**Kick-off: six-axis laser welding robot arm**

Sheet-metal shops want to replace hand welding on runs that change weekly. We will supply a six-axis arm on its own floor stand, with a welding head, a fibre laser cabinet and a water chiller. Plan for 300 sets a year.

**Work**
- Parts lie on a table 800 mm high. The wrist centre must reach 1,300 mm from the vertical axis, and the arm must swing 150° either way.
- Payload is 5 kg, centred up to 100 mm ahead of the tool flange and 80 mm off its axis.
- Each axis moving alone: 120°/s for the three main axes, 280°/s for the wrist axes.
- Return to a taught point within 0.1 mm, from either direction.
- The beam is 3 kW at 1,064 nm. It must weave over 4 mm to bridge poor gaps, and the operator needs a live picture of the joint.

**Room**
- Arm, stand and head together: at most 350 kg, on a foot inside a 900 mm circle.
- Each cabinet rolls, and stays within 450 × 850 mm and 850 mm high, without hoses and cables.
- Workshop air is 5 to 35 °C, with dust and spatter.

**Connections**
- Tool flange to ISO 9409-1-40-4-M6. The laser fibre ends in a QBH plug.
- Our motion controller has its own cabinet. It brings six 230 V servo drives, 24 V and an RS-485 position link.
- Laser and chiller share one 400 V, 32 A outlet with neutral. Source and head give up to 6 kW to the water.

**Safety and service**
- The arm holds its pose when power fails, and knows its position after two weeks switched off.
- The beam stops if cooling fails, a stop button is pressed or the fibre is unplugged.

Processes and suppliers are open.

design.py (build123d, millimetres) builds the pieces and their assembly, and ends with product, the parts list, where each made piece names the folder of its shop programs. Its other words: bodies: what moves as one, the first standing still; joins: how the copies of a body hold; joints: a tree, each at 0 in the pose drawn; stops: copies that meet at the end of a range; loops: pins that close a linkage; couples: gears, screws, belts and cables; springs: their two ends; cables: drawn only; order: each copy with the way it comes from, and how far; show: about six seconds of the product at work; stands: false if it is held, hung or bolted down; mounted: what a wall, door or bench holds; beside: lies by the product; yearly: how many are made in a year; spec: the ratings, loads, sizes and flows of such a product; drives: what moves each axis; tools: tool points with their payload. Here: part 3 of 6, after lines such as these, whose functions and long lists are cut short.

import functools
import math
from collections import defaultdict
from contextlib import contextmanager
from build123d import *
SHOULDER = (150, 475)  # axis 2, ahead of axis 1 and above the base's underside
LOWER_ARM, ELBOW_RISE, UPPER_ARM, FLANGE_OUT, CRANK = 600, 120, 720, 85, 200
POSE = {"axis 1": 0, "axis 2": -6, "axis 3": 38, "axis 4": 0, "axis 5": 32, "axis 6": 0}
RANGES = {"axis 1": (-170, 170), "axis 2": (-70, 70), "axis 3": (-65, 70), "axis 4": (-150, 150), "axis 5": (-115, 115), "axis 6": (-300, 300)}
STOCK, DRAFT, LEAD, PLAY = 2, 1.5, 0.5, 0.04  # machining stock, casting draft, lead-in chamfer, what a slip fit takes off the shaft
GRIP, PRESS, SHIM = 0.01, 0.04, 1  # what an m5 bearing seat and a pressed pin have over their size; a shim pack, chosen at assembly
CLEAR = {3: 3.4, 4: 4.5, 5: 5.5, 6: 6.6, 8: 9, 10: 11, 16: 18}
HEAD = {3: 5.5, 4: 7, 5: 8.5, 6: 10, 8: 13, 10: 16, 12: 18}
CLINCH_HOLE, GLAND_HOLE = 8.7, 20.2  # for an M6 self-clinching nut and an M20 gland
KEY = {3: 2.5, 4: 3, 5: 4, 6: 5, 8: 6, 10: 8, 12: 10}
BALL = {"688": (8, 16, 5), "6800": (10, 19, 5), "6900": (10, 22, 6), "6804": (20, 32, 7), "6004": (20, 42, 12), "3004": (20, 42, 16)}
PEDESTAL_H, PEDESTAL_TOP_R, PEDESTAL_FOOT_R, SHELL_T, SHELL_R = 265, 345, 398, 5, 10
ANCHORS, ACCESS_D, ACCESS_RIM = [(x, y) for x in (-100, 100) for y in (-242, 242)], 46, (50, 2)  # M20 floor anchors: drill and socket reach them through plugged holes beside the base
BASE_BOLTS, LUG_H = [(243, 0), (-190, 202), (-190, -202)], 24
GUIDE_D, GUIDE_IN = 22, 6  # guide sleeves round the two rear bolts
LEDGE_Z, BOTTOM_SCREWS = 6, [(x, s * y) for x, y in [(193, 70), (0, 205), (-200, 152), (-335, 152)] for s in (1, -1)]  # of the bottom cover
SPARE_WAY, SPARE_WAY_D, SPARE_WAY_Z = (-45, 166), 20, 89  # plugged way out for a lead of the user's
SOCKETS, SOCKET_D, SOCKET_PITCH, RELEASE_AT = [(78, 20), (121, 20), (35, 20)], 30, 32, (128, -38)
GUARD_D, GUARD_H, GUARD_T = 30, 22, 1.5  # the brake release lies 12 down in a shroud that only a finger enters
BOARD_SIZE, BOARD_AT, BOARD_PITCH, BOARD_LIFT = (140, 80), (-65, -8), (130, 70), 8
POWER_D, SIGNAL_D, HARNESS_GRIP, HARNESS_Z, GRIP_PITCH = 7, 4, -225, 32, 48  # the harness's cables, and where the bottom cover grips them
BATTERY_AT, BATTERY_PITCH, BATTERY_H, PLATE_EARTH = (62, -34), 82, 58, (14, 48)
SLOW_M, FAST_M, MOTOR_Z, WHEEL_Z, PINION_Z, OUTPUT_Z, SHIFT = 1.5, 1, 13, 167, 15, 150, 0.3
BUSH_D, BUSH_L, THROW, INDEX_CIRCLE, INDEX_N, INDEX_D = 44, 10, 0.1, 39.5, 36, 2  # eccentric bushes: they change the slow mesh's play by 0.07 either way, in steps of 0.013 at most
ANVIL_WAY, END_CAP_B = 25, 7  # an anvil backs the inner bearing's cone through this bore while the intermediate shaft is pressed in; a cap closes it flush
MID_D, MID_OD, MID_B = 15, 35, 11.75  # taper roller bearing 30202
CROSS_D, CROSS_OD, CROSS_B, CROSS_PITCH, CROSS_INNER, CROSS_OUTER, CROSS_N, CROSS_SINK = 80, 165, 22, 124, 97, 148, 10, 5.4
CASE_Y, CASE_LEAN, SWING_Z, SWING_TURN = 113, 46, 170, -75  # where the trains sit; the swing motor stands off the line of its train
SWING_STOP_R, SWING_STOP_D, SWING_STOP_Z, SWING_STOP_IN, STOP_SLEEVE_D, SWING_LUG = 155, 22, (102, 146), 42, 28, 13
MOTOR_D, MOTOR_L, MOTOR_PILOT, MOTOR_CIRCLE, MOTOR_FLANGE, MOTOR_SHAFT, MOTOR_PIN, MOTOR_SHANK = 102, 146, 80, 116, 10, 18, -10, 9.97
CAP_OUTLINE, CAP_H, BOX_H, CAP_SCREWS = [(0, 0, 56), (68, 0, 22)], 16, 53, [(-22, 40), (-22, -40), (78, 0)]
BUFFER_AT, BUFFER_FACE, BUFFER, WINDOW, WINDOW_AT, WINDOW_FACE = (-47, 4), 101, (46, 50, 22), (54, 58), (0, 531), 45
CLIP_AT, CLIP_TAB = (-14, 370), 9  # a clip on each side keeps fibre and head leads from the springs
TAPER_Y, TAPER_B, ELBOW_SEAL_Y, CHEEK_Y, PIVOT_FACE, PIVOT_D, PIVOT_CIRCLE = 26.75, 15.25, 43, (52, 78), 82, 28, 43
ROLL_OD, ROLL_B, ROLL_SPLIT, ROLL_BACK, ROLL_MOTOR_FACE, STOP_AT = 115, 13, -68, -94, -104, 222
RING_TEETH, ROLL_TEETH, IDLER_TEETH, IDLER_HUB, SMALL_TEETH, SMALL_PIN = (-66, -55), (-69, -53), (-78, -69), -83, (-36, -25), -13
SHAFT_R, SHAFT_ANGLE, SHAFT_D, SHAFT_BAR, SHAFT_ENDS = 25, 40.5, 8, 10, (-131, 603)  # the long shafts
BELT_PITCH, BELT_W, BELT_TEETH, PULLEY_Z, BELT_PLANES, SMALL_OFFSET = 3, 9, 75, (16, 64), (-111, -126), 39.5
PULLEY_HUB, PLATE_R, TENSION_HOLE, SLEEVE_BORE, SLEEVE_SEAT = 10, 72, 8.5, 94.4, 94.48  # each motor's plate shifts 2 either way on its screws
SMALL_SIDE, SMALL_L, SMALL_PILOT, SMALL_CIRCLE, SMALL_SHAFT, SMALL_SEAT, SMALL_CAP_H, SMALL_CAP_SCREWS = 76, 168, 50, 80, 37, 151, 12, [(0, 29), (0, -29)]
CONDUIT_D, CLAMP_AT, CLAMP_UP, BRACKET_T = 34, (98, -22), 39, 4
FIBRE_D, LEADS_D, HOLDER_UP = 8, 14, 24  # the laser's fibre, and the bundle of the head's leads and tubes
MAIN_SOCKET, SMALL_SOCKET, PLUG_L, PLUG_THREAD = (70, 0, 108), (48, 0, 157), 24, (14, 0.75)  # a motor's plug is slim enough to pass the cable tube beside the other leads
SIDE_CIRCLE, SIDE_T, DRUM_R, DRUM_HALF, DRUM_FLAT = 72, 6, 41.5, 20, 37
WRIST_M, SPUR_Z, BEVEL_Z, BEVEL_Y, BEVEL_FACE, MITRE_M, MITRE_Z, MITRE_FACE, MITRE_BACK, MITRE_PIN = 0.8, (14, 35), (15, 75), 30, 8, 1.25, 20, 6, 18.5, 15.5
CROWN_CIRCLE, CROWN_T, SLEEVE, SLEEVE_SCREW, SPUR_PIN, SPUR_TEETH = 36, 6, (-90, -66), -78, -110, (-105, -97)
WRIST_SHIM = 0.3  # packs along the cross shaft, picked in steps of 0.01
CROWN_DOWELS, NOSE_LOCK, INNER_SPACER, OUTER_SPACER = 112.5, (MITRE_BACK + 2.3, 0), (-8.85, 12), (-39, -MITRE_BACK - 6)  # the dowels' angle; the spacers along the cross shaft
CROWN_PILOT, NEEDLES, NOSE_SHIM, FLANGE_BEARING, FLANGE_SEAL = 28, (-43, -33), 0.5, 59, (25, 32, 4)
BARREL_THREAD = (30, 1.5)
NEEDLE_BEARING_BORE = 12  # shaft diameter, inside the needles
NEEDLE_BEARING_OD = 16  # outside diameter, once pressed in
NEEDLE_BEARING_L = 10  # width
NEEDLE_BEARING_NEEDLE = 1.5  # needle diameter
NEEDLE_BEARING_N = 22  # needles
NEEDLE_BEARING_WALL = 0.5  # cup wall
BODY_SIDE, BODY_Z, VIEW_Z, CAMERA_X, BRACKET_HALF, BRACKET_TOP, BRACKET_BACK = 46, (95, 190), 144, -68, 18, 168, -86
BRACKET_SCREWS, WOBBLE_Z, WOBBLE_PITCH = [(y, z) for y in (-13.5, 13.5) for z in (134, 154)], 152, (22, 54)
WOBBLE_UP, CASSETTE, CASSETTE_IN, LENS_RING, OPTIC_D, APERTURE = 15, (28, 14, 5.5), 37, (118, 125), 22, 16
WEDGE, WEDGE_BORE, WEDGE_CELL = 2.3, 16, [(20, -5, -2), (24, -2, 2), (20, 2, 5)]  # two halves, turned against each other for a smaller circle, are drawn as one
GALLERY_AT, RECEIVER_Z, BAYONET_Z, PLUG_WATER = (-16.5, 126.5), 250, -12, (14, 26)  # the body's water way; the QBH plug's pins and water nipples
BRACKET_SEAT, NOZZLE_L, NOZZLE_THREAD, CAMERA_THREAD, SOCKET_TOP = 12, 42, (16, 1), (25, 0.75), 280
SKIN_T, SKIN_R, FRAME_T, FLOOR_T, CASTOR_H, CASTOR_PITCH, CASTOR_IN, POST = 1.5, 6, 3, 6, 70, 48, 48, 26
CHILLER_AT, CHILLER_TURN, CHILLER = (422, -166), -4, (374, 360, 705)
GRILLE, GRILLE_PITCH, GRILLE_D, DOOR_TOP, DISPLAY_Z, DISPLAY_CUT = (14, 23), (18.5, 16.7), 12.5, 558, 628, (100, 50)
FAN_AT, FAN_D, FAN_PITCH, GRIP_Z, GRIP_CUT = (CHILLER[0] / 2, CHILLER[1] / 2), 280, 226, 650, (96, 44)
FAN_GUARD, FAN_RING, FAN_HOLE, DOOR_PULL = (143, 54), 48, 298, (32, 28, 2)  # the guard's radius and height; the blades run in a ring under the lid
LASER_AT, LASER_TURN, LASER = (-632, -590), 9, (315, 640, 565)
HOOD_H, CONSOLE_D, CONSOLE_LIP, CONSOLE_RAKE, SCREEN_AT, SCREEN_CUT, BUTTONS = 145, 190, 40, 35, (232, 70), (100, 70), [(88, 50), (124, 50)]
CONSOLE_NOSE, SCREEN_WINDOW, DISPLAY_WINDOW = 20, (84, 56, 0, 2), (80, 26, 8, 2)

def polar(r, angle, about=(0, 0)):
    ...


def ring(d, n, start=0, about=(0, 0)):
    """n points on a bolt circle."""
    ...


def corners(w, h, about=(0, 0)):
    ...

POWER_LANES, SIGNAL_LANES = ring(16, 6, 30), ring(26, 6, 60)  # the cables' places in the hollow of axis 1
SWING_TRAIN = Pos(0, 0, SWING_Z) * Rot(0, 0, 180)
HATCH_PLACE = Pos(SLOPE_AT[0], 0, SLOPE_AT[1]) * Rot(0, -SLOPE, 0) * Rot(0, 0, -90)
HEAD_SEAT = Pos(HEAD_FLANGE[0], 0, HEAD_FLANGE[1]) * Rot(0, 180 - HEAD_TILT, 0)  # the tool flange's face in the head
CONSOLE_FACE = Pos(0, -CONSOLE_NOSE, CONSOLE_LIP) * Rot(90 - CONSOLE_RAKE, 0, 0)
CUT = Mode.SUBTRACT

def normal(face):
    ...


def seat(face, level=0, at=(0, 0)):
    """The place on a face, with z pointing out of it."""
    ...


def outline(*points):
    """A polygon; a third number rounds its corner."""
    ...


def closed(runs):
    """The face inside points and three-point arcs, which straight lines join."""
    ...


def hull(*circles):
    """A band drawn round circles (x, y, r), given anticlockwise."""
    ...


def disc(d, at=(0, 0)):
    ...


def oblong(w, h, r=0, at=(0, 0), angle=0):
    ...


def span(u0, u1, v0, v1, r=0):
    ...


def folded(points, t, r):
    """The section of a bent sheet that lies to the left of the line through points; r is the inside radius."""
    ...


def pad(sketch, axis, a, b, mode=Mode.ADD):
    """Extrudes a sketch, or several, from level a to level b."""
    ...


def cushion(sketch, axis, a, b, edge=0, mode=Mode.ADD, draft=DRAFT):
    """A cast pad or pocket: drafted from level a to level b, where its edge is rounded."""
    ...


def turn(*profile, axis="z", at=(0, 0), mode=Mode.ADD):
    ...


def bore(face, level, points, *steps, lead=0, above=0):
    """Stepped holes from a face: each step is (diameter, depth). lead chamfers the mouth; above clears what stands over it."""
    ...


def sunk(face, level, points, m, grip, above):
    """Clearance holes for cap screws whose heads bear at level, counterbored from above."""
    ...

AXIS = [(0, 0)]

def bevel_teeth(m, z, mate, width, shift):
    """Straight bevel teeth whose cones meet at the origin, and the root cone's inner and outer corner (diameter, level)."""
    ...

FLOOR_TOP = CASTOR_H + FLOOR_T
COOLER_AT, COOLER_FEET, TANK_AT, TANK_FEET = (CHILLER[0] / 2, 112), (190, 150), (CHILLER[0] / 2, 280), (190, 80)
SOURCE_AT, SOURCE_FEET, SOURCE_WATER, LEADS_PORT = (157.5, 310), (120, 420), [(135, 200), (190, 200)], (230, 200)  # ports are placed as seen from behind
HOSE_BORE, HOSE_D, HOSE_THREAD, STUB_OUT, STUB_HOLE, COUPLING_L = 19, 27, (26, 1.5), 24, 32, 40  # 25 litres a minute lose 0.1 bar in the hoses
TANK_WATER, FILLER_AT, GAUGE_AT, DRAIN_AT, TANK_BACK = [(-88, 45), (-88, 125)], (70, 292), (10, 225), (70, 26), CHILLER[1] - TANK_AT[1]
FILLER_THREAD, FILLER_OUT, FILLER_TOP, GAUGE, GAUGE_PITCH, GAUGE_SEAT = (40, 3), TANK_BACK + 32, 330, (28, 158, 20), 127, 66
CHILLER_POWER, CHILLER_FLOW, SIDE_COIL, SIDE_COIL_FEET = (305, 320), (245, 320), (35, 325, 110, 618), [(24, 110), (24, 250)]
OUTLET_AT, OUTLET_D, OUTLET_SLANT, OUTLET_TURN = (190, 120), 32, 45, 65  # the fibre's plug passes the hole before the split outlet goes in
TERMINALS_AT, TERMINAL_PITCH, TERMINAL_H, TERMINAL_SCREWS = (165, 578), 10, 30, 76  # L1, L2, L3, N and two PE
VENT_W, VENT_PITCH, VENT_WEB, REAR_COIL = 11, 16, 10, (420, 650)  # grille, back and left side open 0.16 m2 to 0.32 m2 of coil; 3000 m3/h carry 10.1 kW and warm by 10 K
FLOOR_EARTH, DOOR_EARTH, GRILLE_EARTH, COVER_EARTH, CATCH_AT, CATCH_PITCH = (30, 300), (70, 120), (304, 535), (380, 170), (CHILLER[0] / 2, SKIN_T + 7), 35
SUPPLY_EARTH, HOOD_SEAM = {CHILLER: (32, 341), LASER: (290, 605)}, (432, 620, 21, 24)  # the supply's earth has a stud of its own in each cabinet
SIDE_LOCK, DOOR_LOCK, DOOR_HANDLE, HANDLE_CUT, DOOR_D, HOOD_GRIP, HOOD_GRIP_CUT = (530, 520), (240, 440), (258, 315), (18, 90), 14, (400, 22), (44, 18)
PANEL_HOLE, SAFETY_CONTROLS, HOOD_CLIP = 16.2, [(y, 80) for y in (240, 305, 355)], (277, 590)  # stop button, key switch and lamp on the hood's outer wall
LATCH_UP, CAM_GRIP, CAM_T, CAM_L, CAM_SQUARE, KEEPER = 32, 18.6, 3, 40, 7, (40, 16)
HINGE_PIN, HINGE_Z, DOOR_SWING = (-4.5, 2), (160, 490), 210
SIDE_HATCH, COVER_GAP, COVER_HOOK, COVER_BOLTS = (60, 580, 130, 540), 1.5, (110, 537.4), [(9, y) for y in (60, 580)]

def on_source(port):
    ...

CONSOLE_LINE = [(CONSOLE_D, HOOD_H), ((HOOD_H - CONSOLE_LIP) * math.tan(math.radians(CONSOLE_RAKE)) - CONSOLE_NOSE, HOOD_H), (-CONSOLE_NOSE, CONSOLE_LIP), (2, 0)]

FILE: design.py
def make_console():
    with BuildPart() as console:
        pad(folded(CONSOLE_LINE, SKIN_T, 2), "x", SKIN_T, LASER[0] - SKIN_T)
        bore("+z", HOOD_H, [OUTLET_AT], (OUTLET_D, SKIN_T))
        with Locations(CONSOLE_FACE):
            pad([oblong(*SCREEN_CUT, 2, SCREEN_AT)] + [disc(PANEL_HOLE, p) for p in BUTTONS], "z", -3, 1, CUT)
    return console.part


def make_console_cheek():
    with BuildPart() as cheek:
        pad(outline(CONSOLE_LINE[0], *[(*p, 2 + SKIN_T) for p in CONSOLE_LINE[1:3]], CONSOLE_LINE[3], (CONSOLE_D, 0)), "x", 0, SKIN_T)
    return cheek.part


def make_hood():
    with BuildPart() as hood:
        pad(folded([(LASER[0], 0), (LASER[0], HOOD_H), (0, HOOD_H), (0, 0)], SKIN_T, 2), "y", CONSOLE_D, LASER[1] - 8)
        pad([oblong(*HOOD_GRIP_CUT, 4, HOOD_GRIP), span(*HOOD_SEAM, 1)], "x", LASER[0] - 5, LASER[0], CUT)
        bore("-x", 0, SAFETY_CONTROLS, (PANEL_HOLE, SKIN_T))
        bore("+z", HOOD_H, [HOOD_CLIP], (CLINCH_HOLE, SKIN_T))
    return hood.part


def make_hood_end():
    with BuildPart() as end:
        pad(outline((0, 0), (LASER[0], 0), (LASER[0], HOOD_H, 2 + SKIN_T), (0, HOOD_H, 2 + SKIN_T)), "y", LASER[1] - 8, LASER[1] - 8 + SKIN_T)
    return end.part


# ---------------------------------------------------------------- standard parts


def hexagon(flats):
    return outline(*ring(flats / math.cos(math.radians(30)), 6))


def make_cap_screw(m, length):
    with BuildPart() as screw:
        turn((0, -length), (m, -length, 0.4), (m, 0), (HEAD[m], 0), (HEAD[m], m, 0.08 * m), (0, m))
        pad(hexagon(KEY[m]), "z", 0.45 * m, m, CUT)
    return screw.part


def make_button_screw(m, length):
    with BuildPart() as screw:
        turn((0, -length), (m, -length, 0.4), (m, 0), (1.75 * m, 0), (1.75 * m, 0.08 * m), (1.4 * m, 0.37 * m, -0.5 * m), (0.8 * m, 0.55 * m), (0, 0.55 * m))
        pad(hexagon(KEY[m] - 1), "z", 0.2 * m, m, CUT)
    return screw.part


def make_base_bolt():
    with BuildPart() as bolt:
        turn((0, -50), (16, -50, 0.6), (16, 0), (0, 0))
        pad(hexagon(24), "z", 0, 10)
    return bolt.part


def make_set_screw(m, length):
    with BuildPart() as screw:
        turn((0, -length), (m, -length, 0.12 * m), (m, 0), (0, 0))
        pad(hexagon(m / 2), "z", -m / 2, 0, CUT)
    return screw.part


def make_dowel(d, length):
    with BuildPart() as dowel:
        turn((0, 0), (d, 0, 0.1 * d), (d, length, 0.1 * d), (0, length))
    return dowel.part


def make_coiled_pin(d, length):
    with BuildPart() as pin:  # drawn as fitted; free, it is a tenth larger than its hole
        turn((0.4 * d, 0), (d, 0, 0.1 * d), (d, length, 0.1 * d), (0.4 * d, length))
    return pin.part


def make_ring(inside, outside, length):
    with BuildPart() as part:
        turn((inside, 0), (outside, 0), (outside, length), (inside, length))
    return part.part


def make_crown_shim():
    with BuildPart() as shim:
        pad(disc(41.5), "z", 0, WRIST_SHIM)
        pad([disc(19.2), *(disc(CLEAR[3], p) for p in ring(CROWN_CIRCLE, 4))], "z", 0, WRIST_SHIM, CUT)
    return shim.part


def make_o_ring(inside, cord):
    with BuildPart() as part:
        Torus((inside + cord) / 2, cord / 2)
    return part.part


def make_clinch_nut():
    with BuildPart() as nut:
        turn((6, -0.9), (CLINCH_HOLE, -0.9), (CLINCH_HOLE, 0), (11, 0), (11, 4), (6, 4))
    return nut.part


def make_earth_stud():
    with BuildPart() as stud:
        turn((0, 0), (12, 0), (12, 1), (10, 1), (10, 3), (5, 3), (5, 12, 0.5), (0, 12))
        pad(hexagon(8), "z", 3, 7)
    return stud.part


def make_cover_hook():
    neck = COVER_GAP + SKIN_T + 0.3
    with BuildPart() as stud:
        turn((0, 0), (12, 0), (12, COVER_GAP), (5, COVER_GAP), (5, neck), (12, neck, 1), (12, neck + 2), (0, neck + 2))
    return stud.part


def make_cable_gland():
    with BuildPart() as gland:
        turn((13, -8), (20, -8, 0.8), (20, 0), (22, 0), (22, 27, -4), (13, 27))
        for low, high in ((0, 6.5), (11, 20)):
            pad(hexagon(25) - disc(13), "z", low, high)
    return gland.part


def make_gland_nut():
    with BuildPart() as nut:
        pad(hexagon(26) - disc(20), "z", 0, 5)
    return nut.part


def make_parallel_key(w, length):
    with BuildPart() as key:
        pad(oblong(w, length, w / 2), "x", 0, w)
    return key.part


def make_oil_plug():
    with BuildPart() as plug:
        turn((0, -8), (12, -8, 0.6), (12, 0), (17, 0), (17, 3, 0.5), (0, 3))
        pad(hexagon(6), "z", -3, 3, CUT)
    return plug.part


def make_ball_inner(size):
    d, outside, b = BALL[size]
    return make_ring(d, d + 0.32 * (outside - d), b)


def make_ball_outer(size):
    d, outside, b = BALL[size]
    return make_ring(d + 0.32 * (outside - d) + 0.6, outside, b)


def race(seat_d, pitch, b, roller):
    """One ring of a large bearing; its balls or rollers are drawn as a ridge on the inner ring."""
    gap = math.copysign(0.5, seat_d - pitch)
    track = pitch + (0.2 if gap > 0 else 0)
    turn((seat_d, 0, 0.6), (seat_d, b, 0.6), (pitch + gap, b), (track, b / 2 + roller), (track + 2 * roller, b / 2), (track, b / 2 - roller), (pitch + gap, 0))


def make_cross_outer():
    with BuildPart() as outer:
        race(CROSS_OD, CROSS_PITCH, CROSS_B, 6.2)
        sunk("+z", CROSS_B - CROSS_SINK, ring(CROSS_OUTER, CROSS_N), 5, CROSS_B, CROSS_SINK)
    return outer.part


def make_cross_inner():
    with BuildPart() as inner:
        race(CROSS_D, CROSS_PITCH, CROSS_B, 6.2)
        bore("+z", CROSS_B, ring(CROSS_INNER, CROSS_N), (5, CROSS_B))
    return inner.part


def make_tube_bearing_ring(seat_d):
    with BuildPart() as part:
        race(seat_d, 101, ROLL_B, 3)
    return part.part


def make_rod_bearing_ring(which):
    *seats, b = BALL["3004"]
    with BuildPart() as part:
        race(seats[which], sum(seats) / 2, b, 2)
    return part.part


def make_needle_bearing_cup():
    with BuildPart() as cup:
        Cylinder(NEEDLE_BEARING_OD / 2, NEEDLE_BEARING_L)
        fillet(cup.edges().filter_by(GeomType.CIRCLE), 0.8 * NEEDLE_BEARING_WALL)  # drawn and rolled over
        Cylinder(NEEDLE_BEARING_OD / 2 - NEEDLE_BEARING_WALL, NEEDLE_BEARING_L - 2 * NEEDLE_BEARING_WALL, mode=Mode.SUBTRACT)
        Cylinder(NEEDLE_BEARING_BORE / 2 + 0.2 * NEEDLE_BEARING_NEEDLE, NEEDLE_BEARING_L, mode=Mode.SUBTRACT)  # the lips keep the cage in
    return Pos(0, 0, NEEDLE_BEARING_L / 2) * cup.part


def make_needle_bearing_needles():
    middle, room = (NEEDLE_BEARING_BORE + NEEDLE_BEARING_NEEDLE) / 2, NEEDLE_BEARING_L - 2 * NEEDLE_BEARING_WALL
    with BuildPart() as needles:
        Cylinder(middle + 0.25 * NEEDLE_BEARING_NEEDLE, room - 0.2)  # the cage
        Cylinder(middle - 0.2 * NEEDLE_BEARING_NEEDLE, room, mode=Mode.SUBTRACT)
        with PolarLocations(middle, NEEDLE_BEARING_N):
            Cylinder(NEEDLE_BEARING_NEEDLE / 2 - 0.01, room - 0.4 * NEEDLE_BEARING_NEEDLE - 0.6)
    return Pos(0, 0, NEEDLE_BEARING_L / 2) * needles.part


def make_taper_outer():
    with BuildPart() as outer:
        turn((36.1, 0), (47, 0, 0.8), (47, 12), (41.7, 12))
    return outer.part


def make_taper_inner():
    with BuildPart() as inner:
        turn((20, 1.25), (36.6, 1.25), (41.6, 12), (32, 13.5), (32, TAPER_B), (20, TAPER_B, 0.8))
    return inner.part


def make_mid_bearing_outer():
    with BuildPart() as outer:
        turn((26.4, 0), (MID_OD, 0, 0.6), (MID_OD, BUSH_L), (31.1, BUSH_L))
    return outer.part


def make_mid_bearing_inner():
    with BuildPart() as inner:
        turn((MID_D, 0.75), (26.7, 0.75), (31, BUSH_L), (23, 11), (23, MID_B), (MID_D, MID_B, 0.6))
    return inner.part


def make_lip_seal(d, outside, b):
    with BuildPart() as seal:  # open side up
        turn((d + 1, 0), (outside, 0), (outside, b, 0.5), (outside - 3, b), (outside - 3, 2), (d + 5, 2), (d + 5, b - 1), (d + 2, b - 1), (d, b - 2), (d, b - 3), (d + 1, b - 5))
    return seal.part


def make_narrow_seal(d, outside, b):
    with BuildPart() as seal:  # open side up
        turn((d + 1, 0), (outside, 0), (outside, b, 0.3), (outside - 2, b), (outside - 2, 1.2), (d + 2.6, 1.2), (d + 2, b - 0.5), (d, b - 1), (d, b - 1.8))
    return seal.part


def make_end_cap():
    with BuildPart() as cap:  # open side up
        turn((0, 0), (ANVIL_WAY, 0), (ANVIL_WAY, END_CAP_B, 0.8), (ANVIL_WAY - 4, END_CAP_B), (ANVIL_WAY - 4, 2), (0, 2))
    return cap.part


def make_harness_grip():
    with BuildPart() as grip:  # keeps the pull and twist of axis 1 from the plugs
        pad(outline((-31, LEDGE_Z), (31, LEDGE_Z), (31, HARNESS_Z + 19, 12), (-31, HARNESS_Z + 19, 12)), "x", -11, 11)
        pad([disc(d, (y, HARNESS_Z - x)) for d, lanes in ((POWER_D, POWER_LANES), (SIGNAL_D, SIGNAL_LANES)) for x, y in lanes], "x", -11, 11, CUT)
        bore("-z", LEDGE_Z, ring(GRIP_PITCH, 2, 90), (6, 12))
    return grip.part


def make_hole_plug(d, rim, deep):
    with BuildPart() as plug:
        turn((0, 0), (d - 4, 0), (d - 4, -deep), (d, -deep, LEAD), (d, 0), (rim[0] - 0.4, 0), (rim[0] - 0.4, rim[1]), (0, rim[1]))
    return plug.part


def make_guide_sleeve():
    with BuildPart() as sleeve:
        turn((17, 0), (GUIDE_D, 0, LEAD), (GUIDE_D, 2 * GUIDE_IN, LEAD), (17, 2 * GUIDE_IN))
    return sleeve.part


def make_grommet(hole, inside, sheet=SKIN_T):
    with BuildPart() as grommet:
        turn((inside, -sheet - 2), (hole + 2, -sheet - 2, 1), (hole + 2, -sheet), (hole, -sheet), (hole, 0), (hole + 5, 0), (hole + 2, 2, 1), (inside, 2))
    return grommet.part


def make_fibre_outlet():
    with BuildPart() as outlet:  # its slit isn't drawn
        with Locations(Rot(0, 90 - OUTLET_SLANT, 0)):
            turn((0, -10), (19, -10), (13, 48, 1), (0, 48))
        turn((0, 0), (24, 0), (20, 45, 1), (0, 45))
        pad(disc(60), "z", -20, 0, CUT)
        add(make_grommet(OUTLET_D, 0))
        with Locations(Rot(0, 90 - OUTLET_SLANT, 0)):
            pad(disc(FIBRE_D), "z", -15, 50, CUT)
    return outlet.part


# ---------------------------------------------------------------- bought units

# Rotors as (diameter, from, to): shaft, magnets, shaft, brake disc, shaft, resolver
MAIN_ROTOR = [(19, -MOTOR_SHAFT, 20), (54, 20, 86), (19, 86, 102), (72, 102, 107), (12, 107, 124), (28, 124, 138)]
SMALL_ROTOR = [(SHAFT_D, -SMALL_SHAFT, 18), (32, 18, 96), (10, 96, 118), (46, 118, 122), (8, 122, 142), (20, 142, 156)]


def stepped(steps, play=0.0):
    """The profile of a stepped shaft, or with play the room that it turns in."""
    ends = [(d + 2 * play, z + play * way * (1 if k % 2 else -1)) for k, (d, a, b) in enumerate(steps) for z, way in ((a, -1), (b, 1))]
    return [(0, ends[0][1]), *ends, (0, ends[-1][1])]


def plug_nose(room=0):
    """The coupling screw, and the insert with a flat as its key."""
    pad(disc(PLUG_THREAD[0]), "z", -5 - room, 0, CUT if room else Mode.ADD)
    pad((disc(11) & span(-7, 7, -7, 4.5)).face(), "z", -8 - room, 0, CUT if room else Mode.ADD)


def make_motor_plug():
    with BuildPart() as plug:
        turn((0, 0), (17, 0), (17, 10), (15, 11), (15, PLUG_L, 1), (0, PLUG_L))
        plug_nose()
    return plug.part


MAIN_PLUG, SMALL_PLUG = seat("-z", MAIN_SOCKET[2], MAIN_SOCKET[:2]), seat("+x", SMALL_SOCKET[0], SMALL_SOCKET[1:])


def make_main_motor_stator():
    with BuildPart() as motor:
        pad(oblong(100, 100, 14), "z", 0, MOTOR_FLANGE)
        turn((0, -3), (MOTOR_PILOT, -3, LEAD), (MOTOR_PILOT, 0), (96, 0), (96, 16), (MOTOR_D, 19), (MOTOR_D, 94), (MOTOR_D - 2, 95), (MOTOR_D, 96), (MOTOR_D, 132), (0, 132))
        pad(hull(*[(x, y, r - 3) for x, y, r in CAP_OUTLINE]), "z", 130, MOTOR_L)  # connection box
        turn((0, 108), (17, 108, LEAD), (17, 122), (22, 122), (22, 130), (0, 130), at=MAIN_SOCKET[:2])
        with Locations(MAIN_PLUG):
            plug_nose(1.2)
        turn(*stepped(MAIN_ROTOR, 0.1), mode=CUT)
        sunk("+z", MOTOR_FLANGE, ring(MOTOR_CIRCLE, 4, 45), 6, MOTOR_FLANGE, MOTOR_L)
        bore("+z", MOTOR_L, CAP_SCREWS, (4, 10))
    return motor.part


def make_main_motor_rotor():
    with BuildPart() as rotor:
        turn(*stepped(MAIN_ROTOR))
        bore("-z", -MOTOR_SHAFT, AXIS, (10, 16))
        pad(disc(3, (0, MOTOR_PIN)), "x", -10, 10, CUT)
    return rotor.part


def make_wrist_motor_stator():
    with BuildPart() as motor:
        turn((0, -3), (SMALL_PILOT, -3, LEAD), (SMALL_PILOT, 0), (71, 0), (71, SMALL_L), (0, SMALL_L))
        pad(oblong(SMALL_SIDE, SMALL_SIDE, 12), "z", 0, 14)
        pad(oblong(SMALL_SIDE, SMALL_SIDE, 12), "z", SMALL_SEAT - 5, SMALL_L)  # connection box
        turn((0, 30), (17, 30), (17, SMALL_SOCKET[0], LEAD), (0, SMALL_SOCKET[0]), axis="x", at=SMALL_SOCKET[1:])
        with Locations(SMALL_PLUG):
            plug_nose(1.2)
        turn(*stepped(SMALL_ROTOR, 0.1), mode=CUT)
        sunk("+z", SMALL_SEAT, ring(SMALL_CIRCLE, 4, 45), 5, SMALL_SEAT, 20)
        bore("+z", SMALL_L, SMALL_CAP_SCREWS, (4, 11))
    return motor.part


def make_wrist_motor_rotor():
    with BuildPart() as rotor:
        turn(*stepped(SMALL_ROTOR))
        pad(disc(2.5, (0, SMALL_PIN)), "x", -10, 10, CUT)
        pad(span(-5, 5, SHAFT_D / 2 - 0.5, 5), "z", -SMALL_SHAFT, -5, CUT)  # flat for the pulley's screw
    return rotor.part


PULLEY_R = [z * BELT_PITCH / (2 * math.pi) for z in PULLEY_Z]
BELT_CENTRES = math.hypot(SHAFT_R, SMALL_OFFSET)
BELT_SLANT = math.asin((PULLEY_R[0] - PULLEY_R[1]) / BELT_CENTRES)
BELT_RUN, BELT_LAND, BELT_SKIN = BELT_CENTRES * math.cos(BELT_SLANT), 0.38, 0.8


def make_pulley(large):
    z, r = PULLEY_Z[large], PULLEY_R[large] - BELT_LAND
    mouth = math.degrees(1.15 / r)
    with BuildPart() as pulley:
        pad(closed([[polar(r, a - mouth), polar(r - 1.25, a), polar(r, a + mouth)] for a in (360 * (k + 0.5) / z for k in range(z))]), "z", -5, 5)
        pad(disc(18), "z", 5, 14)
        if large:  # without flanges: a belt, 2.25 thick, passes 3.8 at the housing's wall and 5 between the two pulleys
            pad(disc(2.5, (0, PULLEY_HUB)), "x", -10, 10, CUT)
        else:
            bore("+x", 9, [(0, PULLEY_HUB)], (4, 9))
            turn((0, -6), (18, -6), (18, -5.5), (2 * r, -5), (0, -5))  # this flange and the hub guide the belt
        bore("+z", 14, AXIS, (SHAFT_D, 20))
    return pulley.part


def belt_point(s, h):
    """The point s along the belt's pitch line, clockwise from the top of the small pulley, and h outside it."""
    (r1, r2), a = PULLEY_R, BELT_SLANT
    if s < BELT_RUN:
        return (r1 + h) * math.sin(a) + s * math.cos(a), (r1 + h) * math.cos(a) - s * math.sin(a)
    s -= BELT_RUN
    if s < r2 * (math.pi - 2 * a):
        return polar(r2 + h, 90 - math.degrees(a + s / r2), (BELT_CENTRES, 0))
    s -= r2 * (math.pi - 2 * a)
    if s < BELT_RUN:
        return BELT_CENTRES + (r2 + h) * math.sin(a) - s * math.cos(a), -(r2 + h) * math.cos(a) - s * math.sin(a)
    return polar(r1 + h, math.degrees(a - (s - BELT_RUN) / r1) - 90)


def make_timing_belt():
    with BuildPart() as belt:
        pad(hull((0, 0, PULLEY_R[0] + BELT_SKIN), (BELT_CENTRES, 0, PULLEY_R[1] + BELT_SKIN)), "z", -BELT_W / 2, BELT_W / 2)
        pad(closed([[belt_point((k + 0.5) * BELT_PITCH + u, -h) for u, h in ((-0.95, 0.36), (0, 1.45), (0.95, 0.36))] for k in range(BELT_TEETH)]), "z", -5, 5, CUT)
    return belt.part


# The bevel pairs are bought lapped: the shop has no bevel generator.
def make_bevel_pinion():
    cut, inner, outer = bevel_teeth(WRIST_M, *BEVEL_Z, BEVEL_FACE, SHIFT)
    with BuildPart() as pinion:
        turn((0, -115), (SHAFT_D + GRIP, -115, 0.3), (SHAFT_D + GRIP, SLEEVE[1] + 5), (10.5, SLEEVE[1] + 5), (10.5, NEEDLES[0] - 4), (NEEDLE_BEARING_BORE, NEEDLES[0] - 2),
             (NEEDLE_BEARING_BORE, NEEDLES[1] + 1), (outer[0], NEEDLES[1] + 1.5), outer, inner, (0, inner[1]))
        add(cut)
        pad(disc(2.5, (0, SPUR_PIN)), "x", -10, 10, CUT)
    return pinion.part


def make_crown_wheel():
    cut, inner, outer = bevel_teeth(WRIST_M, *BEVEL_Z[::-1], BEVEL_FACE, -SHIFT)
    back, pilot = DRUM_HALF - BEVEL_Y, MITRE_BACK - BEVEL_Y
    with BuildPart() as wheel:
        turn((22, pilot, 0.3), (CROWN_PILOT - GRIP, pilot, 0.3), (CROWN_PILOT - GRIP, back), (outer[0], back), outer, inner, (inner[0] - 1.5, back + CROWN_T), (19, back + CROWN_T), (19, pilot + 6 + WRIST_SHIM), (22, pilot + 6 + WRIST_SHIM))
        bore("-z", back, ring(CROWN_CIRCLE, 4, 45), (CLEAR[3], CROWN_T))
        bore("-z", back, ring(CROWN_CIRCLE, 4) + ring(CROWN_CIRCLE, 2, CROWN_DOWELS), (3, CROWN_T))
        add(cut)
    return wheel.part


def make_mitre_gear():
    cut, inner, outer = bevel_teeth(MITRE_M, MITRE_Z, MITRE_Z, MITRE_FACE, 0)
    with BuildPart() as gear:
        turn((10, -MITRE_BACK), (13.5, -MITRE_BACK), (16, 0.8 - MITRE_BACK), (16, outer[1]), outer, inner, (10, inner[1]))
        add(cut)
        pad(disc(2.5, (0, -MITRE_PIN)), "x", -10, 10, CUT)
    return gear.part


def make_buffer():
    with BuildPart() as buffer:
        cushion(oblong(*BUFFER[:2], 5), "z", 0, BUFFER[2], 3, draft=0.5)
        sunk("+z", BUFFER[2] - 9, AXIS, 8, BUFFER[2], 10)
    return buffer.part


def make_stud_buffer(d, high, m, stud):
    with BuildPart() as buffer:
        turn((0, -stud), (m, -stud, 0.6), (m, 0), (d, 0), (d, high, -1.5), (0, high))
    return buffer.part


def make_window_boot():
    with BuildPart() as boot:
        cushion(oblong(WINDOW[0] + 8, WINDOW[1] + 6, 14), "z", 0, 20, 9, draft=5)
        pad(oblong(*WINDOW, 10), "z", -12, 0)
        pad(oblong(WINDOW[0] - 10, WINDOW[1] - 10, 6), "z", -12, 10, CUT)
    return boot.part


def make_centre_cap():
    with BuildPart() as cap:
        turn((0, 0), (27.8, 0), (27.8, 2.6, 0.5), (0, 2.6))
    return cap.part


def make_socket():
    with BuildPart() as socket:
        turn((0, -22), (24, -22), (24, -12), (SOCKET_D, -12), (SOCKET_D, 22, 1), (25, 22), (25, 8), (0, 8))
        pad(oblong(40, 40, 4), "z", 0, 3)
        pad(oblong(3, 3, 0, (0, 12)), "z", 8, 21)  # key
        bore("+z", 3, corners(SOCKET_PITCH, SOCKET_PITCH), (CLEAR[3], 3))
    return socket.part


def make_panel_knob(head, high):
    """A push button, key switch or lamp for a 16 mm hole."""
    with BuildPart() as knob:
        turn((0, -20), (16, -20), (16, 0), (head, 0), (head, 3, 1), (13, 3), (13, high, 1), (0, high))
    return knob.part


def make_button_guard():
    with BuildPart() as guard:
        turn((PANEL_HOLE, 0), (GUARD_D, 0, 1), (GUARD_D, GUARD_H, LEAD), (GUARD_D - 4, GUARD_H, LEAD), (GUARD_D - 4, GUARD_T), (PANEL_HOLE, GUARD_T))
    return guard.part


def make_button_nut():
    with BuildPart() as nut:
        pad(hexagon(19) - disc(16), "z", 0, 4)
    return nut.part


def make_emergency_stop():
    with BuildPart() as button:
        turn((0, -28), (16, -28), (16, 0), (20, 0), (20, 5, 0.5), (13, 5), (13, 13), (30, 15), (30, 27, -5), (0, 27))
    return button.part


def make_interlock_plug():
    with BuildPart() as plug:
        turn((0, 8), (24.9, 8, LEAD), (24.9, 22), (SOCKET_D, 22), (SOCKET_D, 12), (36, 12), (36, 32, 1), (26, 32), (26, 52), (16, 62), (0, 62))
        pad(oblong(3.2, 3.4, 0, (0, 12)), "z", 8, 21.5, CUT)
    return plug.part


def spindle_room():
    """The way of a quarter-turn spindle, with the sector in which its lug is stopped."""
    pad(disc(10.1), "z", -CAM_GRIP, 5, CUT)
    pad((disc(13.4) & span(-1.05, 8, -1.05, 8)).face(), "z", -8, -5, CUT)


def spindle():
    end = 0.1 - CAM_GRIP - CAM_T
    pad(disc(10), "z", -CAM_GRIP, 3.2)
    pad(span(0, 6.3, -1, 1), "z", -7.9, -5.1)
    pad(oblong(CAM_SQUARE, CAM_SQUARE, 1.5), "z", end, -CAM_GRIP)
    bore("-z", end, AXIS, (5, 12))


def make_lock():
    with BuildPart() as barrel:
        turn((0, -17), (16, -17), (16, 0), (24, 0), (24, 3, 1), (0, 3))
        spindle_room()
    return barrel.part


def make_lock_plug():
    with BuildPart() as plug:
        spindle()
        turn((0, 3.2), (13, 3.2), (13, 7, 1), (0, 7))
        pad(oblong(7, 1.6), "z", 0, 7, CUT)  # keyway
    return plug.part


def make_door_handle():
    with BuildPart() as shield:
        cushion(oblong(HANDLE_CUT[0] + 8, HANDLE_CUT[1] + 8, 5, (0, -LATCH_UP)), "z", 0, 3, 1.5)
        pad(oblong(HANDLE_CUT[0] - 0.2, HANDLE_CUT[1] - 0.2, 4, (0, -LATCH_UP)), "z", -10, 0)
        spindle_room()
    return shield.part


def make_door_lever():
    with BuildPart() as lever:
        spindle()
        cushion(hull((0, 0, 8), (0, -62, 6)), "z", 3.2, 9, 2)
    return lever.part


def make_lock_cam():
    with BuildPart() as cam:
        pad(hull((0, 0, 6.5), (CAM_L - 6.5, 0, 6.5)), "z", -CAM_GRIP - CAM_T, -CAM_GRIP)
        pad(oblong(CAM_SQUARE + 0.1, CAM_SQUARE + 0.1, 1.5), "z", -30, 0, CUT)
    return cam.part


def make_battery():
    with BuildPart() as battery:
        pad(oblong(BATTERY_PITCH + 10, 40, 3), "z", 0, 3)
        cushion(oblong(72, 40, 5), "z", 3, BATTERY_H, 3, draft=0.5)
        bore("+z", 3, ring(BATTERY_PITCH, 2), (CLEAR[3], 3))
    return battery.part


def make_standoff():
    with BuildPart() as standoff:
        pad(hexagon(5.5), "z", 0, BOARD_LIFT)
        pad(disc(3), "z", -4, 0)
        bore("+z", BOARD_LIFT, AXIS, (3, 6))
    return standoff.part


def make_conduit_clamp(up):
    with BuildPart() as clamp:
        pad(disc(CONDUIT_D + 7, (0, up)), "x", -9, 9)
        turn((0, -8), (6, -8), (6, 0), (16, 0), (16, up - 12), (0, up - 12))
        pad(disc(CONDUIT_D + 1, (0, up)), "x", -10, 10, CUT)
    return clamp.part


def make_cable_clip(d):
    centre = (d / 2 + CLIP_TAB, d / 2 + 2)
    with BuildPart() as clip:
        pad(disc(d + 4, centre), "y", -6, 6)
        pad(span(-7, centre[0], -6, 6), "z", 0, 1.6)
        pad(disc(d, centre), "y", -6, 6, CUT)
        bore("+z", 1.6, AXIS, (CLEAR[6], 1.6))
    return clip.part


def make_optic(thick, crown=0.0):
    with BuildPart() as optic:
        revolve(Plane.XZ * closed([[(0, 0)], [(10.95, 0)], [(10.95, thick)], [(9, thick), (4.5, thick + 0.75 * crown), (0, thick + crown)] if crown else [(0, thick)]]), Axis.Z)
    return optic.part


def make_beam_splitter():
    with BuildPart() as splitter:
        pad(disc(21.9), "z", -12, 12)
    return splitter.part


def make_fold_mirror():
    with BuildPart() as prism:
        pad(disc(17.9), "z", -12, 10)
        pad(outline((-12, 12), (12, -12), (12, 12)), "y", -10, 10, CUT)
    return prism.part


def make_wobble_unit():
    with BuildPart() as unit:
        pad(oblong(34, 62, 3), "z", 0, 3)
        cushion(oblong(30, 42, 6), "z", 3, 18, 3)  # motor and driver
        pad(oblong(CASSETTE[0] - 0.2, CASSETTE[1] - 0.2, CASSETTE[2], (0, WOBBLE_UP)), "z", -CASSETTE_IN, 0)
        with Locations(seat("+y", WOBBLE_UP, (0, -BODY_SIDE / 2))):
            for d, low, high in WEDGE_CELL:
                pad(disc(d + 0.2), "z", low - 0.1, high + 0.1, CUT)
            pad(disc(WEDGE_BORE + 1), "z", -10, 10, CUT)
        bore("+z", 3, corners(*WOBBLE_PITCH), (CLEAR[3], 3))
    return unit.part


def make_wobble_rotor():
    with BuildPart() as rotor:  # the wedge in its cell
        turn(*stepped(WEDGE_CELL))
        pad(disc(WEDGE_BORE), "z", -6, -1.5, CUT)
        with BuildPart(mode=CUT):
            pad(disc(WEDGE_BORE), "z", 0, 6)
            split(bisect_by=Plane(Pos(0, 0, 1.5) * Rot(WEDGE, 0, 0)))
    return rotor.part


def make_camera():
    m = CAMERA_THREAD[0]
    with BuildPart() as camera:
        turn((0, -5), (m, -5), (m, 0), (27, 0), (27, 26), (31, 26, 1), (31, 44, 1), (28, 44), (28, 50), (32, 50, 1), (32, 72, 1), (28, 72), (28, 80), (0, 80))
        pad(oblong(32, 32, 4), "z", 78, 146)
    return camera.part


def make_fibre_receiver():
    top, m = SOCKET_TOP - RECEIVER_Z, BARREL_THREAD[0]
    with BuildPart() as receiver:  # QBH; its lock ring, dust seal and contacts aren't drawn
        turn((15, -7), (m, -7, 1), (m, 0), (38, 0, LEAD), (38, 8), (28, 14), (28, 16), (30, 16), (30, top, 1), (15, top, LEAD))
        pad(oblong(19, 3.2), "z", top + BAYONET_Z, top, CUT)
        pad(disc(19.5), "z", top + BAYONET_Z - 1.6, top + BAYONET_Z + 1.52, CUT)
    return receiver.part


def make_fibre_plug():
    with BuildPart() as plug:
        turn((0, -30), (14.96, -30, 1), (14.96, 0), (19, 0), (19, 56), (23, 56, 1), (23, 74, 1), (16, 80), (0, 80))
        pad(disc(3, (0, BAYONET_Z)), "y", -9, 9)
        pad([disc(9, (0, z)) for z in PLUG_WATER], "y", -16, 0)
    return plug.part


def make_push_fitting(m, tube):
    with BuildPart() as fitting:
        turn((m - 2.5, 1 - m), (m, 1 - m), (m, 0), (tube + 5.5, 0), (tube + 5.5, 12, 1), (tube, 12), (tube, 3), (m - 2.5, 3))
    return fitting.part


def make_thumb_screw():
    with BuildPart() as screw:
        turn((0, -8), (3, -8, 0.4), (3, 0), (6, 0), (6, 4), (10, 4, 0.4), (10, 7.5, 0.4), (0, 7.5))
    return screw.part


def make_castor():
    axle = (-20, 25 - CASTOR_H)
    with BuildPart() as castor:  # drawn braked
        pad(oblong(60, 60, 5), "z", -2, 0)
        turn((0, -12), (40, -12), (40, -7), (34, -2), (0, -2))
        pad(hull((*axle, 8), (10, -19, 8), (-24, -19, 8)), "y", -14.5, 14.5)
        pad(span(-60, 30, -70, -14), "y", -12.5, 12.5, CUT)
        turn((0, -17), (10, -17), (10, -10), (50, -10, -4), (50, 10, -4), (10, 10), (10, 17), (0, 17), axis="y", at=axle)
        pad(outline((-20, -11.5), (-62, -15), (-62, -18), (-20, -15.5)), "y", -11, 11)  # pedal
        bore("+z", 0, corners(CASTOR_PITCH, CASTOR_PITCH), (CLEAR[6], 2))
    return castor.part

def make_fan():
    (r, high), throat = FAN_GUARD, FAN_D + 4
    with BuildPart() as fan:
        with PolarLocations(0, 5, 10), Locations(Pos(0, 0, -22) * Rot(25, 0, 0)):
            pad(outline((30, -16), (FAN_D / 2 + 2, -42), (FAN_D / 2 + 2, 42), (30, 16)), "z", -0.8, 0.8)
        turn((0, -FAN_RING), (84, -FAN_RING, 4), (84, high + 3, 4), (0, high + 3))
        pad(disc(FAN_D), "z", -FAN_RING, high + 3, Mode.INTERSECT)
        turn((throat, 2), (throat, 8 - FAN_RING), (FAN_HOLE - 5, -FAN_RING), (FAN_HOLE - 2, -FAN_RING), (throat + 3, 8 - FAN_RING), (throat + 3, 0), (FAN_HOLE + 8, 0), (FAN_HOLE + 8, 2))  # wall ring
        with PolarLocations(0, 8):
            pad(folded([(r + 2, 0), (r + 2, high), (30, high)], 5, 6), "y", -2.5, 2.5)
        with PolarLocations(0, 4, 45):
            pad(span(r, r + 26, -9, 9, 3), "z", 0, 2)
        for d, z in [(2 * r, z) for z in (7, 16, 25, 34, 42)] + [(d, high - 3) for d in range(106, 270, 20)]:  # guard
            turn((d - 3.5, z - 2), (d + 3.5, z - 2), (d + 3.5, z + 2), (d - 3.5, z + 2))
        bore("+z", 2, corners(FAN_PITCH, FAN_PITCH), (CLEAR[6], 2))
    return fan.part


def make_panel_unit(cut, rim, deep, window):
    """A display, screen or grip that clips into a cut-out: bezel, body and sunk window (w, h, up, depth)."""
    with BuildPart() as unit:
        cushion(oblong(cut[0] + 2 * rim, cut[1] + 2 * rim, 5), "z", 0, 5, 1.5)
        pad(oblong(cut[0] - 0.2, cut[1] - 0.2, 4), "z", -deep, 0)
        pad(oblong(window[0], window[1], 2, (0, window[2])), "z", 5 - window[3], 6, CUT)
    return unit.part


def make_display():
    with BuildPart() as display:
        add(make_panel_unit(DISPLAY_CUT, 7, 40, DISPLAY_WINDOW))
        with GridLocations(20, 0, 4, 1):  # keys
            pad(oblong(14, 9, 2, (0, -17)), "z", 5, 5.8)
    return display.part


def make_glass(window):
    with BuildPart() as glass:
        pad(oblong(window[0], window[1], 2, (0, window[2])), "z", 5 - window[3], 4.5)
    return glass.part


def make_gas_valve():
    with BuildPart() as valve:  # its threaded inlet looks out through the panel
        pad(oblong(30, 30, 3), "z", 0, 40)
        turn((0, -10), (20, -10, 0.8), (20, 0), (0, 0))
        pad(disc(26, (0, 22)), "x", -45, -15)  # coil
        bore("-z", -10, AXIS, (8, 18))
        bore("+z", 40, AXIS, (4, 12))
    return valve.part


def make_mains_plug():
    with BuildPart() as plug:
        turn((0, 0), (30, 0, 3), (34, 30), (56, 60), (60, 115), (70, 115, 2), (70, 125, 2), (63, 125), (63, 170), (57, 170), (57, 126), (0, 126))
        pad([disc(6, p) for p in ring(30, 5)], "z", 126, 166)
    return plug.part


def make_magnet_catch():
    with BuildPart() as catch:
        pad(oblong(46, 14, 2), "z", 0, 3)
        pad(oblong(24, 14), "z", 3, 13)
        bore("+z", 3, ring(CATCH_PITCH, 2), (CLEAR[3], 3))
    return catch.part


def make_door_pull():
    w, h, t = DOOR_PULL
    with BuildPart() as pull:  # a square cup under the door's screw
        cushion(oblong(w, h, 3, (7, 0)), "z", 0, t + 3, 1)
        pad(oblong(w - 4, h - 4, 2, (7, 0)), "z", t, t + 3, CUT)
        pad(span(12, 15, 1 - h / 2, h / 2 - 1), "z", t, t + 2.5)
        bore("+z", t, AXIS, (CLEAR[6], t))
    return pull.part


def make_door_hinge():
    with BuildPart() as hinge:  # the leaf on the case, with the pin
        pad(span(-1.5, 0, 5, 20), "z", -25, 25)
        pad(disc(4, HINGE_PIN), "z", -20, 20)
        for side in (1, -1):
            turn((0, side * 10.1), (8, side * 10.1), (8, side * 27, 2), (0, side * 27), at=HINGE_PIN)
            pad(span(-4.5, 0, 4, 5.5), "z", side * 10.1, side * 25)
    return hinge.part


def make_door_hinge_leaf():
    with BuildPart() as leaf:
        pad(span(-1.5, 0, -10, -1), "z", -25, 25)
        pad([disc(8, HINGE_PIN), span(-4.5, 0, -1.5, 0)], "z", -10.1, 10)
        pad(disc(4.1, HINGE_PIN), "z", -20, 20, CUT)
    return leaf.part


def unit_feet(pitch):
    pad([disc(22, p) for p in corners(*pitch)], "z", 0, 4)
    bore("-z", 0, corners(*pitch), (6, 9))


def make_condensing_unit():
    front, back, (low, high) = 17 - COOLER_AT[1], CHILLER[1] - 6 - COOLER_AT[1], (z - FLOOR_TOP for z in REAR_COIL)
    with BuildPart() as unit:
        pad(oblong(270, 190, 5), "z", 4, 10)
        pad(span(-135, 135, front, front + 40), "z", 10, 440)  # condenser: one coil in a shroud behind the grille, one at the back's vents
        pad((span(-135, 135, 18, 440) - span(-133, 133, 20, 438)).face(), "y", front - 13, front)
        pad(span(-135, 135, back - 40, back), "z", low, high)
        pad([oblong(12, 20, 0, (x, 430)) for x in (-129, 129)], "y", front, back)
        turn((0, 10), (130, 10), (130, 330, -40), (0, 330), at=(-40, 25))  # compressor
        pad(span(50, 100, -20, 55, 8), "z", 10, 300)  # plate evaporator
        unit_feet(COOLER_FEET)
    return unit.part


def make_side_coil():
    front, back, low, high = SIDE_COIL
    with BuildPart() as coil:  # the condenser's third face, behind the vents of the left side
        pad(span(*SIDE_COIL), "x", 4, 44)
        pad(span(front + 2, back - 2, low + 2, high - 2), "x", 4, 10, CUT)  # shroud
        pad([oblong(24, 30, 3, (x + 4, y)) for x, y in SIDE_COIL_FEET], "z", FLOOR_TOP, low)
        bore("-z", FLOOR_TOP, SIDE_COIL_FEET, (6, 9))
    return coil.part


def water_stub(at, root, end):
    """A pipe with a sealing cone and a thread for a hose's swivel nut."""
    turn((0, root), (HOSE_THREAD[0], root), (HOSE_THREAD[0], end, 1), (HOSE_BORE + 2, end), (HOSE_BORE, end - 4.7), (HOSE_BORE, end - 30), (0, end - 30), axis="y", at=at)


def make_pump_tank():
    pump_x, neck = TANK_WATER[0][0], FILLER_THREAD[0]
    with BuildPart() as unit:
        pad(oblong(270, 110, 5), "z", 4, 10)
        cushion(span(-42, 135, -55, 50, 14), "z", 10, 316, 10, draft=0.5)
        turn((0, 10), (76, 10), (76, 70), (64, 74), (64, 200), (0, 200), at=(pump_x, -12))
        pad(span(-132, -48, -50, 15, 4), "z", 200, 280)  # contactor box
        turn((0, 110), (28, 110), (28, 150), (34, 150), (34, 210), (22, 210), (22, 340), (0, 340), at=(pump_x, 38))  # return, with strainer and flow switch
        pad(span(pump_x, -30, 30, 34), "z", 160, 200)
        for at, root in zip(TANK_WATER, (15, 38)):
            water_stub(at, root, TANK_BACK + STUB_OUT)
        pad(disc(neck - 6, FILLER_AT), "y", 40, FILLER_OUT)
        turn((0, FILLER_AT[1] - 19), (neck, FILLER_AT[1] - 19, 1.5), (neck, FILLER_TOP, 1), (neck - 6, FILLER_TOP), (neck - 6, FILLER_AT[1] - 15), (0, FILLER_AT[1] - 15), at=(FILLER_AT[0], FILLER_OUT))
        pad(disc(neck - 12, FILLER_AT), "y", 30, FILLER_OUT, CUT)
        pad([disc(22, p) for p in ring(GAUGE_PITCH, 2, 90, GAUGE_AT)], "y", 40, GAUGE_SEAT)
        bore("+y", GAUGE_SEAT, ring(GAUGE_PITCH, 2, 90, GAUGE_AT), (10, 14))
        pad(disc(24, DRAIN_AT), "y", 40, TANK_BACK + 4)
        bore("+y", TANK_BACK + 4, [DRAIN_AT], (16, 14), (10, 45))
        unit_feet(TANK_FEET)
    return unit.part


def make_filler_cap():
    neck = FILLER_THREAD[0]
    with BuildPart() as cap:
        turn((0, 0), (neck, 0), (neck, -12), (neck + 7, -12), (neck + 7, 4, 1.5), (0, 4))
        pad([disc(4, p) for p in ring(neck + 7, 12)], "z", -12, 2)  # grip
    return cap.part


def make_level_gauge():
    with BuildPart() as gauge:
        cushion(oblong(*GAUGE[:2], 8), "z", 0, GAUGE[2], 2)
        bore("+z", GAUGE[2], ring(GAUGE_PITCH, 2, 90), (10.4, GAUGE[2]))
        pad(disc(8, (0, GAUGE[2] / 2)), "y", -GAUGE_PITCH / 2, GAUGE_PITCH / 2, CUT)
        pad([oblong(16, 1, 0, (0, y)) for y in (-40, 45)], "z", GAUGE[2] - 0.5, GAUGE[2], CUT)  # lowest and highest level
    return gauge.part


def make_gauge_bolt():
    with BuildPart() as bolt:
        turn((4, -30), (10, -30, 0.8), (10, 0), (0, 0), (0, -6), (4, -6))
        pad(hexagon(17), "z", 0, 6)
        pad(disc(3, (0, -GAUGE[2] / 2)), "y", -6, 6, CUT)
    return bolt.part


def make_drain_plug():
    with BuildPart() as plug:
        turn((0, -10), (16, -10, 0.8), (16, 0), (22, 0), (22, 3), (0, 3))
        pad(hexagon(17), "z", 3, 10)
    return plug.part


def make_hose_coupling():
    with BuildPart() as coupling:
        pad(hexagon(32) - disc(HOSE_THREAD[0]), "z", -11, 5)
        turn((HOSE_BORE - 3, 0), (HOSE_D, 0), (HOSE_D, 9), (HOSE_D + 4, 9, 1), (HOSE_D + 4, COUPLING_L, 1), (HOSE_BORE - 3, COUPLING_L))
    return coupling.part


def make_mains_terminals():
    with BuildPart() as block:
        pad(oblong(TERMINAL_SCREWS + 14, 35, 2), "z", 0, 4)  # rail
        with GridLocations(TERMINAL_PITCH, 0, 6, 1):
            pad(oblong(TERMINAL_PITCH - 0.4, 40), "z", 4, TERMINAL_H)
        bore("+z", 4, ring(TERMINAL_SCREWS, 2), (CLEAR[5], 4))
    return block.part


def make_laser_source():
    with BuildPart() as source:
        pad(oblong(200, 480, 4), "z", 4, 400)
        for port in SOURCE_WATER:
            water_stub(on_source(port), 235, LASER[1] - SOURCE_AT[1] + STUB_OUT)
        unit_feet(SOURCE_FEET)
    return source.part


# ---------------------------------------------------------------- where each copy goes, in the order of assembly

PLACES, BODIES, JOINS, JOINTS, COUPLES, STEPS = defaultdict(list), defaultdict(list), [], {}, [], [[]]
BODIES["base"] = []


def point(place, *p):
    return [round(v, 4) for v in (place * Pos(*p or (0, 0, 0))).position]


def way(place, *v):
    return [round(c, 7) for c in ((place * Pos(*v or (0, 0, 1))).position - place.position).normalized()]


def place_of(copy):
    piece, _, number = copy.rpartition("-")
    return PLACES[piece][int(number) - 1]


def fit(piece, body, place, **joins):
    """Places one more copy of a piece on a body; press="Frame-1" joins it."""
    PLACES[piece].append(place)
    copy = f"{piece}-{len(PLACES[piece])}"
    BODIES[body].append(copy)
    JOINS.extend([copy, other, kind] for kind, others in joins.items() for other in ([others] if isinstance(others, str) else others))
    return copy


def step(copies, comes=None, travel=60, **words):
    STEPS[-1].append({"put": copies, **({"from": comes, "travel": travel} if comes else {}), **words})
    return copies


def put(piece, body, place, comes=None, travel=60, **joins):
    """Places a copy in a step of its own; comes is the side of the copy that it arrives from."""
    return step([fit(piece, body, place, **joins)], comes and way(place, *normal(comes)), travel)[0]


def put_each(piece, body, place, face, level, points, travel=40, **joins):
    """Screws, dowels or plugs in a face."""
    return step([fit(piece, body, place * seat(face, level, p), **joins) for p in points], way(place, *normal(face)), travel)


@contextmanager
def aside(name, comes, travel, **words):
    """What is put together on the bench and then goes in as one."""
    STEPS.append([])
    yield
    steps = STEPS.pop()
    STEPS[-1].append({"group": name, "steps": steps})
    step(["@" + name], comes, travel, **words)


def bearing(name, place, housing, shaft, comes, travel=40, seated="press"):
    """Both rings of a bearing; housing and shaft are (body, copy that the ring is joined to)."""
    return step([fit(f"{name} {ring_}", body, place, **{join: on}) for ring_, (body, on), join in (("outer", housing, seated), ("inner", shaft, "press"))], way(place, *normal(comes)), travel)


def cross_pin(size, body, place, level, into):
    length = float(size.split("x")[1])
    put("Coiled pin " + size, body, place * seat("+x", -length / 2, (0, level)), "+z", 50, press=into)


def cable_clip(piece, body, place):
    put(piece, body, place, "+z", 20)
    put_each("Button screw M6x10", body, place, "+z", 1.6, AXIS, 20)


def hinge(name, on, moves, place):
    JOINTS[name] = {"name": name, "type": "hinge", "on": on, "moves": moves, "at": point(place), "axis": way(place)}
    if name in RANGES:
        JOINTS[name]["range"] = [end - POSE[name] for end in RANGES[name]]


def in_mesh(a, za, b, zb, contact=None):
    """Gear b turned so that its teeth lie in the gaps of gear a, and its turns for one turn of a."""
    touch = Pos(contact or (a.position + b.position) / 2)
    at_a, at_b = [math.degrees(math.atan2(p.Y, p.X)) for p in ((g.inverse() * touch).position for g in (a, b))]
    along_a, along_b = [Vector(way(g)).cross(touch.position - g.position) for g in (a, b)]
    sense = math.copysign(1, along_a.dot(along_b))
    return b * Rot(0, 0, (at_b + sense * (180 - at_a * za) / zb) % (360 / zb)), sense * za / zb


def geared(name, on, place, drive, driver_place, ratio, between):
    """A shaft that follows a joint through a pair of gears."""
    hinge(name, on, name, place)
    COUPLES.append({"follows": name, "drive": drive, "ratio": ratio * round(Vector(way(driver_place)).dot(Vector(JOINTS[drive]["axis"]))), "between": between})


FLIP, ALONG_X, ALONG_Y, UP = Rot(180, 0, 0), seat("+x"), seat("+y"), [0, 0, 1]
BASE = Pos(0, 0, PEDESTAL_H) * Rot(0, 0, -90)
FRAME = BASE * Rot(0, 0, POSE["axis 1"])
AXIS_2 = FRAME * Pos(SHOULDER[0], 0, SHOULDER[1])
LOWER = AXIS_2 * Rot(0, POSE["axis 2"], 0)
CRANK_PLACE = LOWER * Rot(0, POSE["axis 3"], 0)
ROD = CRANK_PLACE * Pos(-CRANK, 0, 0) * Rot(0, -POSE["axis 3"], 0)
ELBOW = LOWER * Pos(0, 0, LOWER_ARM) * Rot(0, POSE["axis 3"], 0)
UPPER = ELBOW * Pos(0, 0, ELBOW_RISE)
TUBE = UPPER * Rot(POSE["axis 4"], 0, 0)
DRIVE = TUBE * ALONG_X * Rot(0, 0, SHAFT_ANGLE)
FORK = TUBE * Pos(UPPER_ARM, 0, 0)
TILT = FORK * Rot(0, POSE["axis 5"], 0)
FLANGE = TILT * ALONG_X * Rot(0, 0, POSE["axis 6"])
ADAPTER = FLANGE * Pos(0, 0, FLANGE_OUT) * Rot(0, 0, -90)
TORCH = ADAPTER * HEAD_SEAT.inverse()
PLATE = BASE * HATCH_PLACE
OUTPUTS = {1: BASE * SWING_TRAIN, 2: LOWER * seat("-y", -CASE_Y), 3: CRANK_PLACE * seat("+y", CASE_Y)}
CHILLER_PLACE, LASER_PLACE = Pos(*CHILLER_AT) * Rot(0, 0, CHILLER_TURN), Pos(*LASER_AT) * Rot(0, 0, LASER_TURN)

hinge("axis 1", "base", "frame", FRAME * Pos(0, 0, SWING_Z - CROSS_B / 2))
hinge("axis 2", "frame", "lower arm", LOWER * ALONG_Y)
hinge("axis 3", "lower arm", "upper arm", ELBOW * ALONG_Y)
hinge("axis 4", "upper arm", "tube", TUBE * ALONG_X)
hinge("axis 5", "tube", "wrist", TILT * ALONG_Y)
hinge("axis 6", "wrist", "flange", FLANGE * Pos(0, 0, 40))
hinge("crank", "frame", "crank", CRANK_PLACE * seat("+y", CASE_Y - CROSS_B / 2))
hinge("rod", "crank", "rod", ROD * ALONG_Y)

# Pedestal and base
put("Pedestal foot", "base", BASE * Pos(0, 0, -PEDESTAL_H))
put("Pedestal shell", "base", Pos(0, 0, PEDESTAL_H - 1 - SHELL_T) * FLIP, "-z", weld="Pedestal foot-1")
put("Pedestal top", "base", BASE, "+z", weld="Pedestal shell-1")
put_each("Access plug", "base", BASE, "+z", -ACCESS_RIM[1], ANCHORS, press="Pedestal top-1")
put_each("Guide sleeve", "base", BASE, "+z", -GUIDE_IN, BASE_BOLTS[1:], press="Pedestal top-1")
with aside("base", UP, 60):
    put("Base", "base", BASE)
    put_each("Base plug", "base", BASE, "+z", SPARE_WAY_Z, [SPARE_WAY], press="Base-1")
    stop = BASE * Pos(-SWING_STOP_R, 0, SWING_STOP_Z[0])
    put("Stop sleeve", "base", stop, "+z", glue=put("Swing stop", "base", stop, "+z", press="Base-1"))
    with aside("bottom cover", [0, 0, -1], 60):
        put("Bottom cover", "base", BASE)
        put("Harness grip", "base", BASE * Pos(HARNESS_GRIP, 0), "+z")
        put_each("Button screw M6x10", "base", BASE, "-z", LEDGE_Z - SKIN_T, ring(GRIP_PITCH, 2, 90, (HARNESS_GRIP, 0)))
    put_each("Button screw M6x10", "base", BASE, "-z", LEDGE_Z - SKIN_T, BOTTOM_SCREWS)
put_each("Washer M16", "base", BASE, "+z", LUG_H, BASE_BOLTS)
put_each("Base bolt", "base", BASE, "+z", LUG_H + 3, BASE_BOLTS, 60)
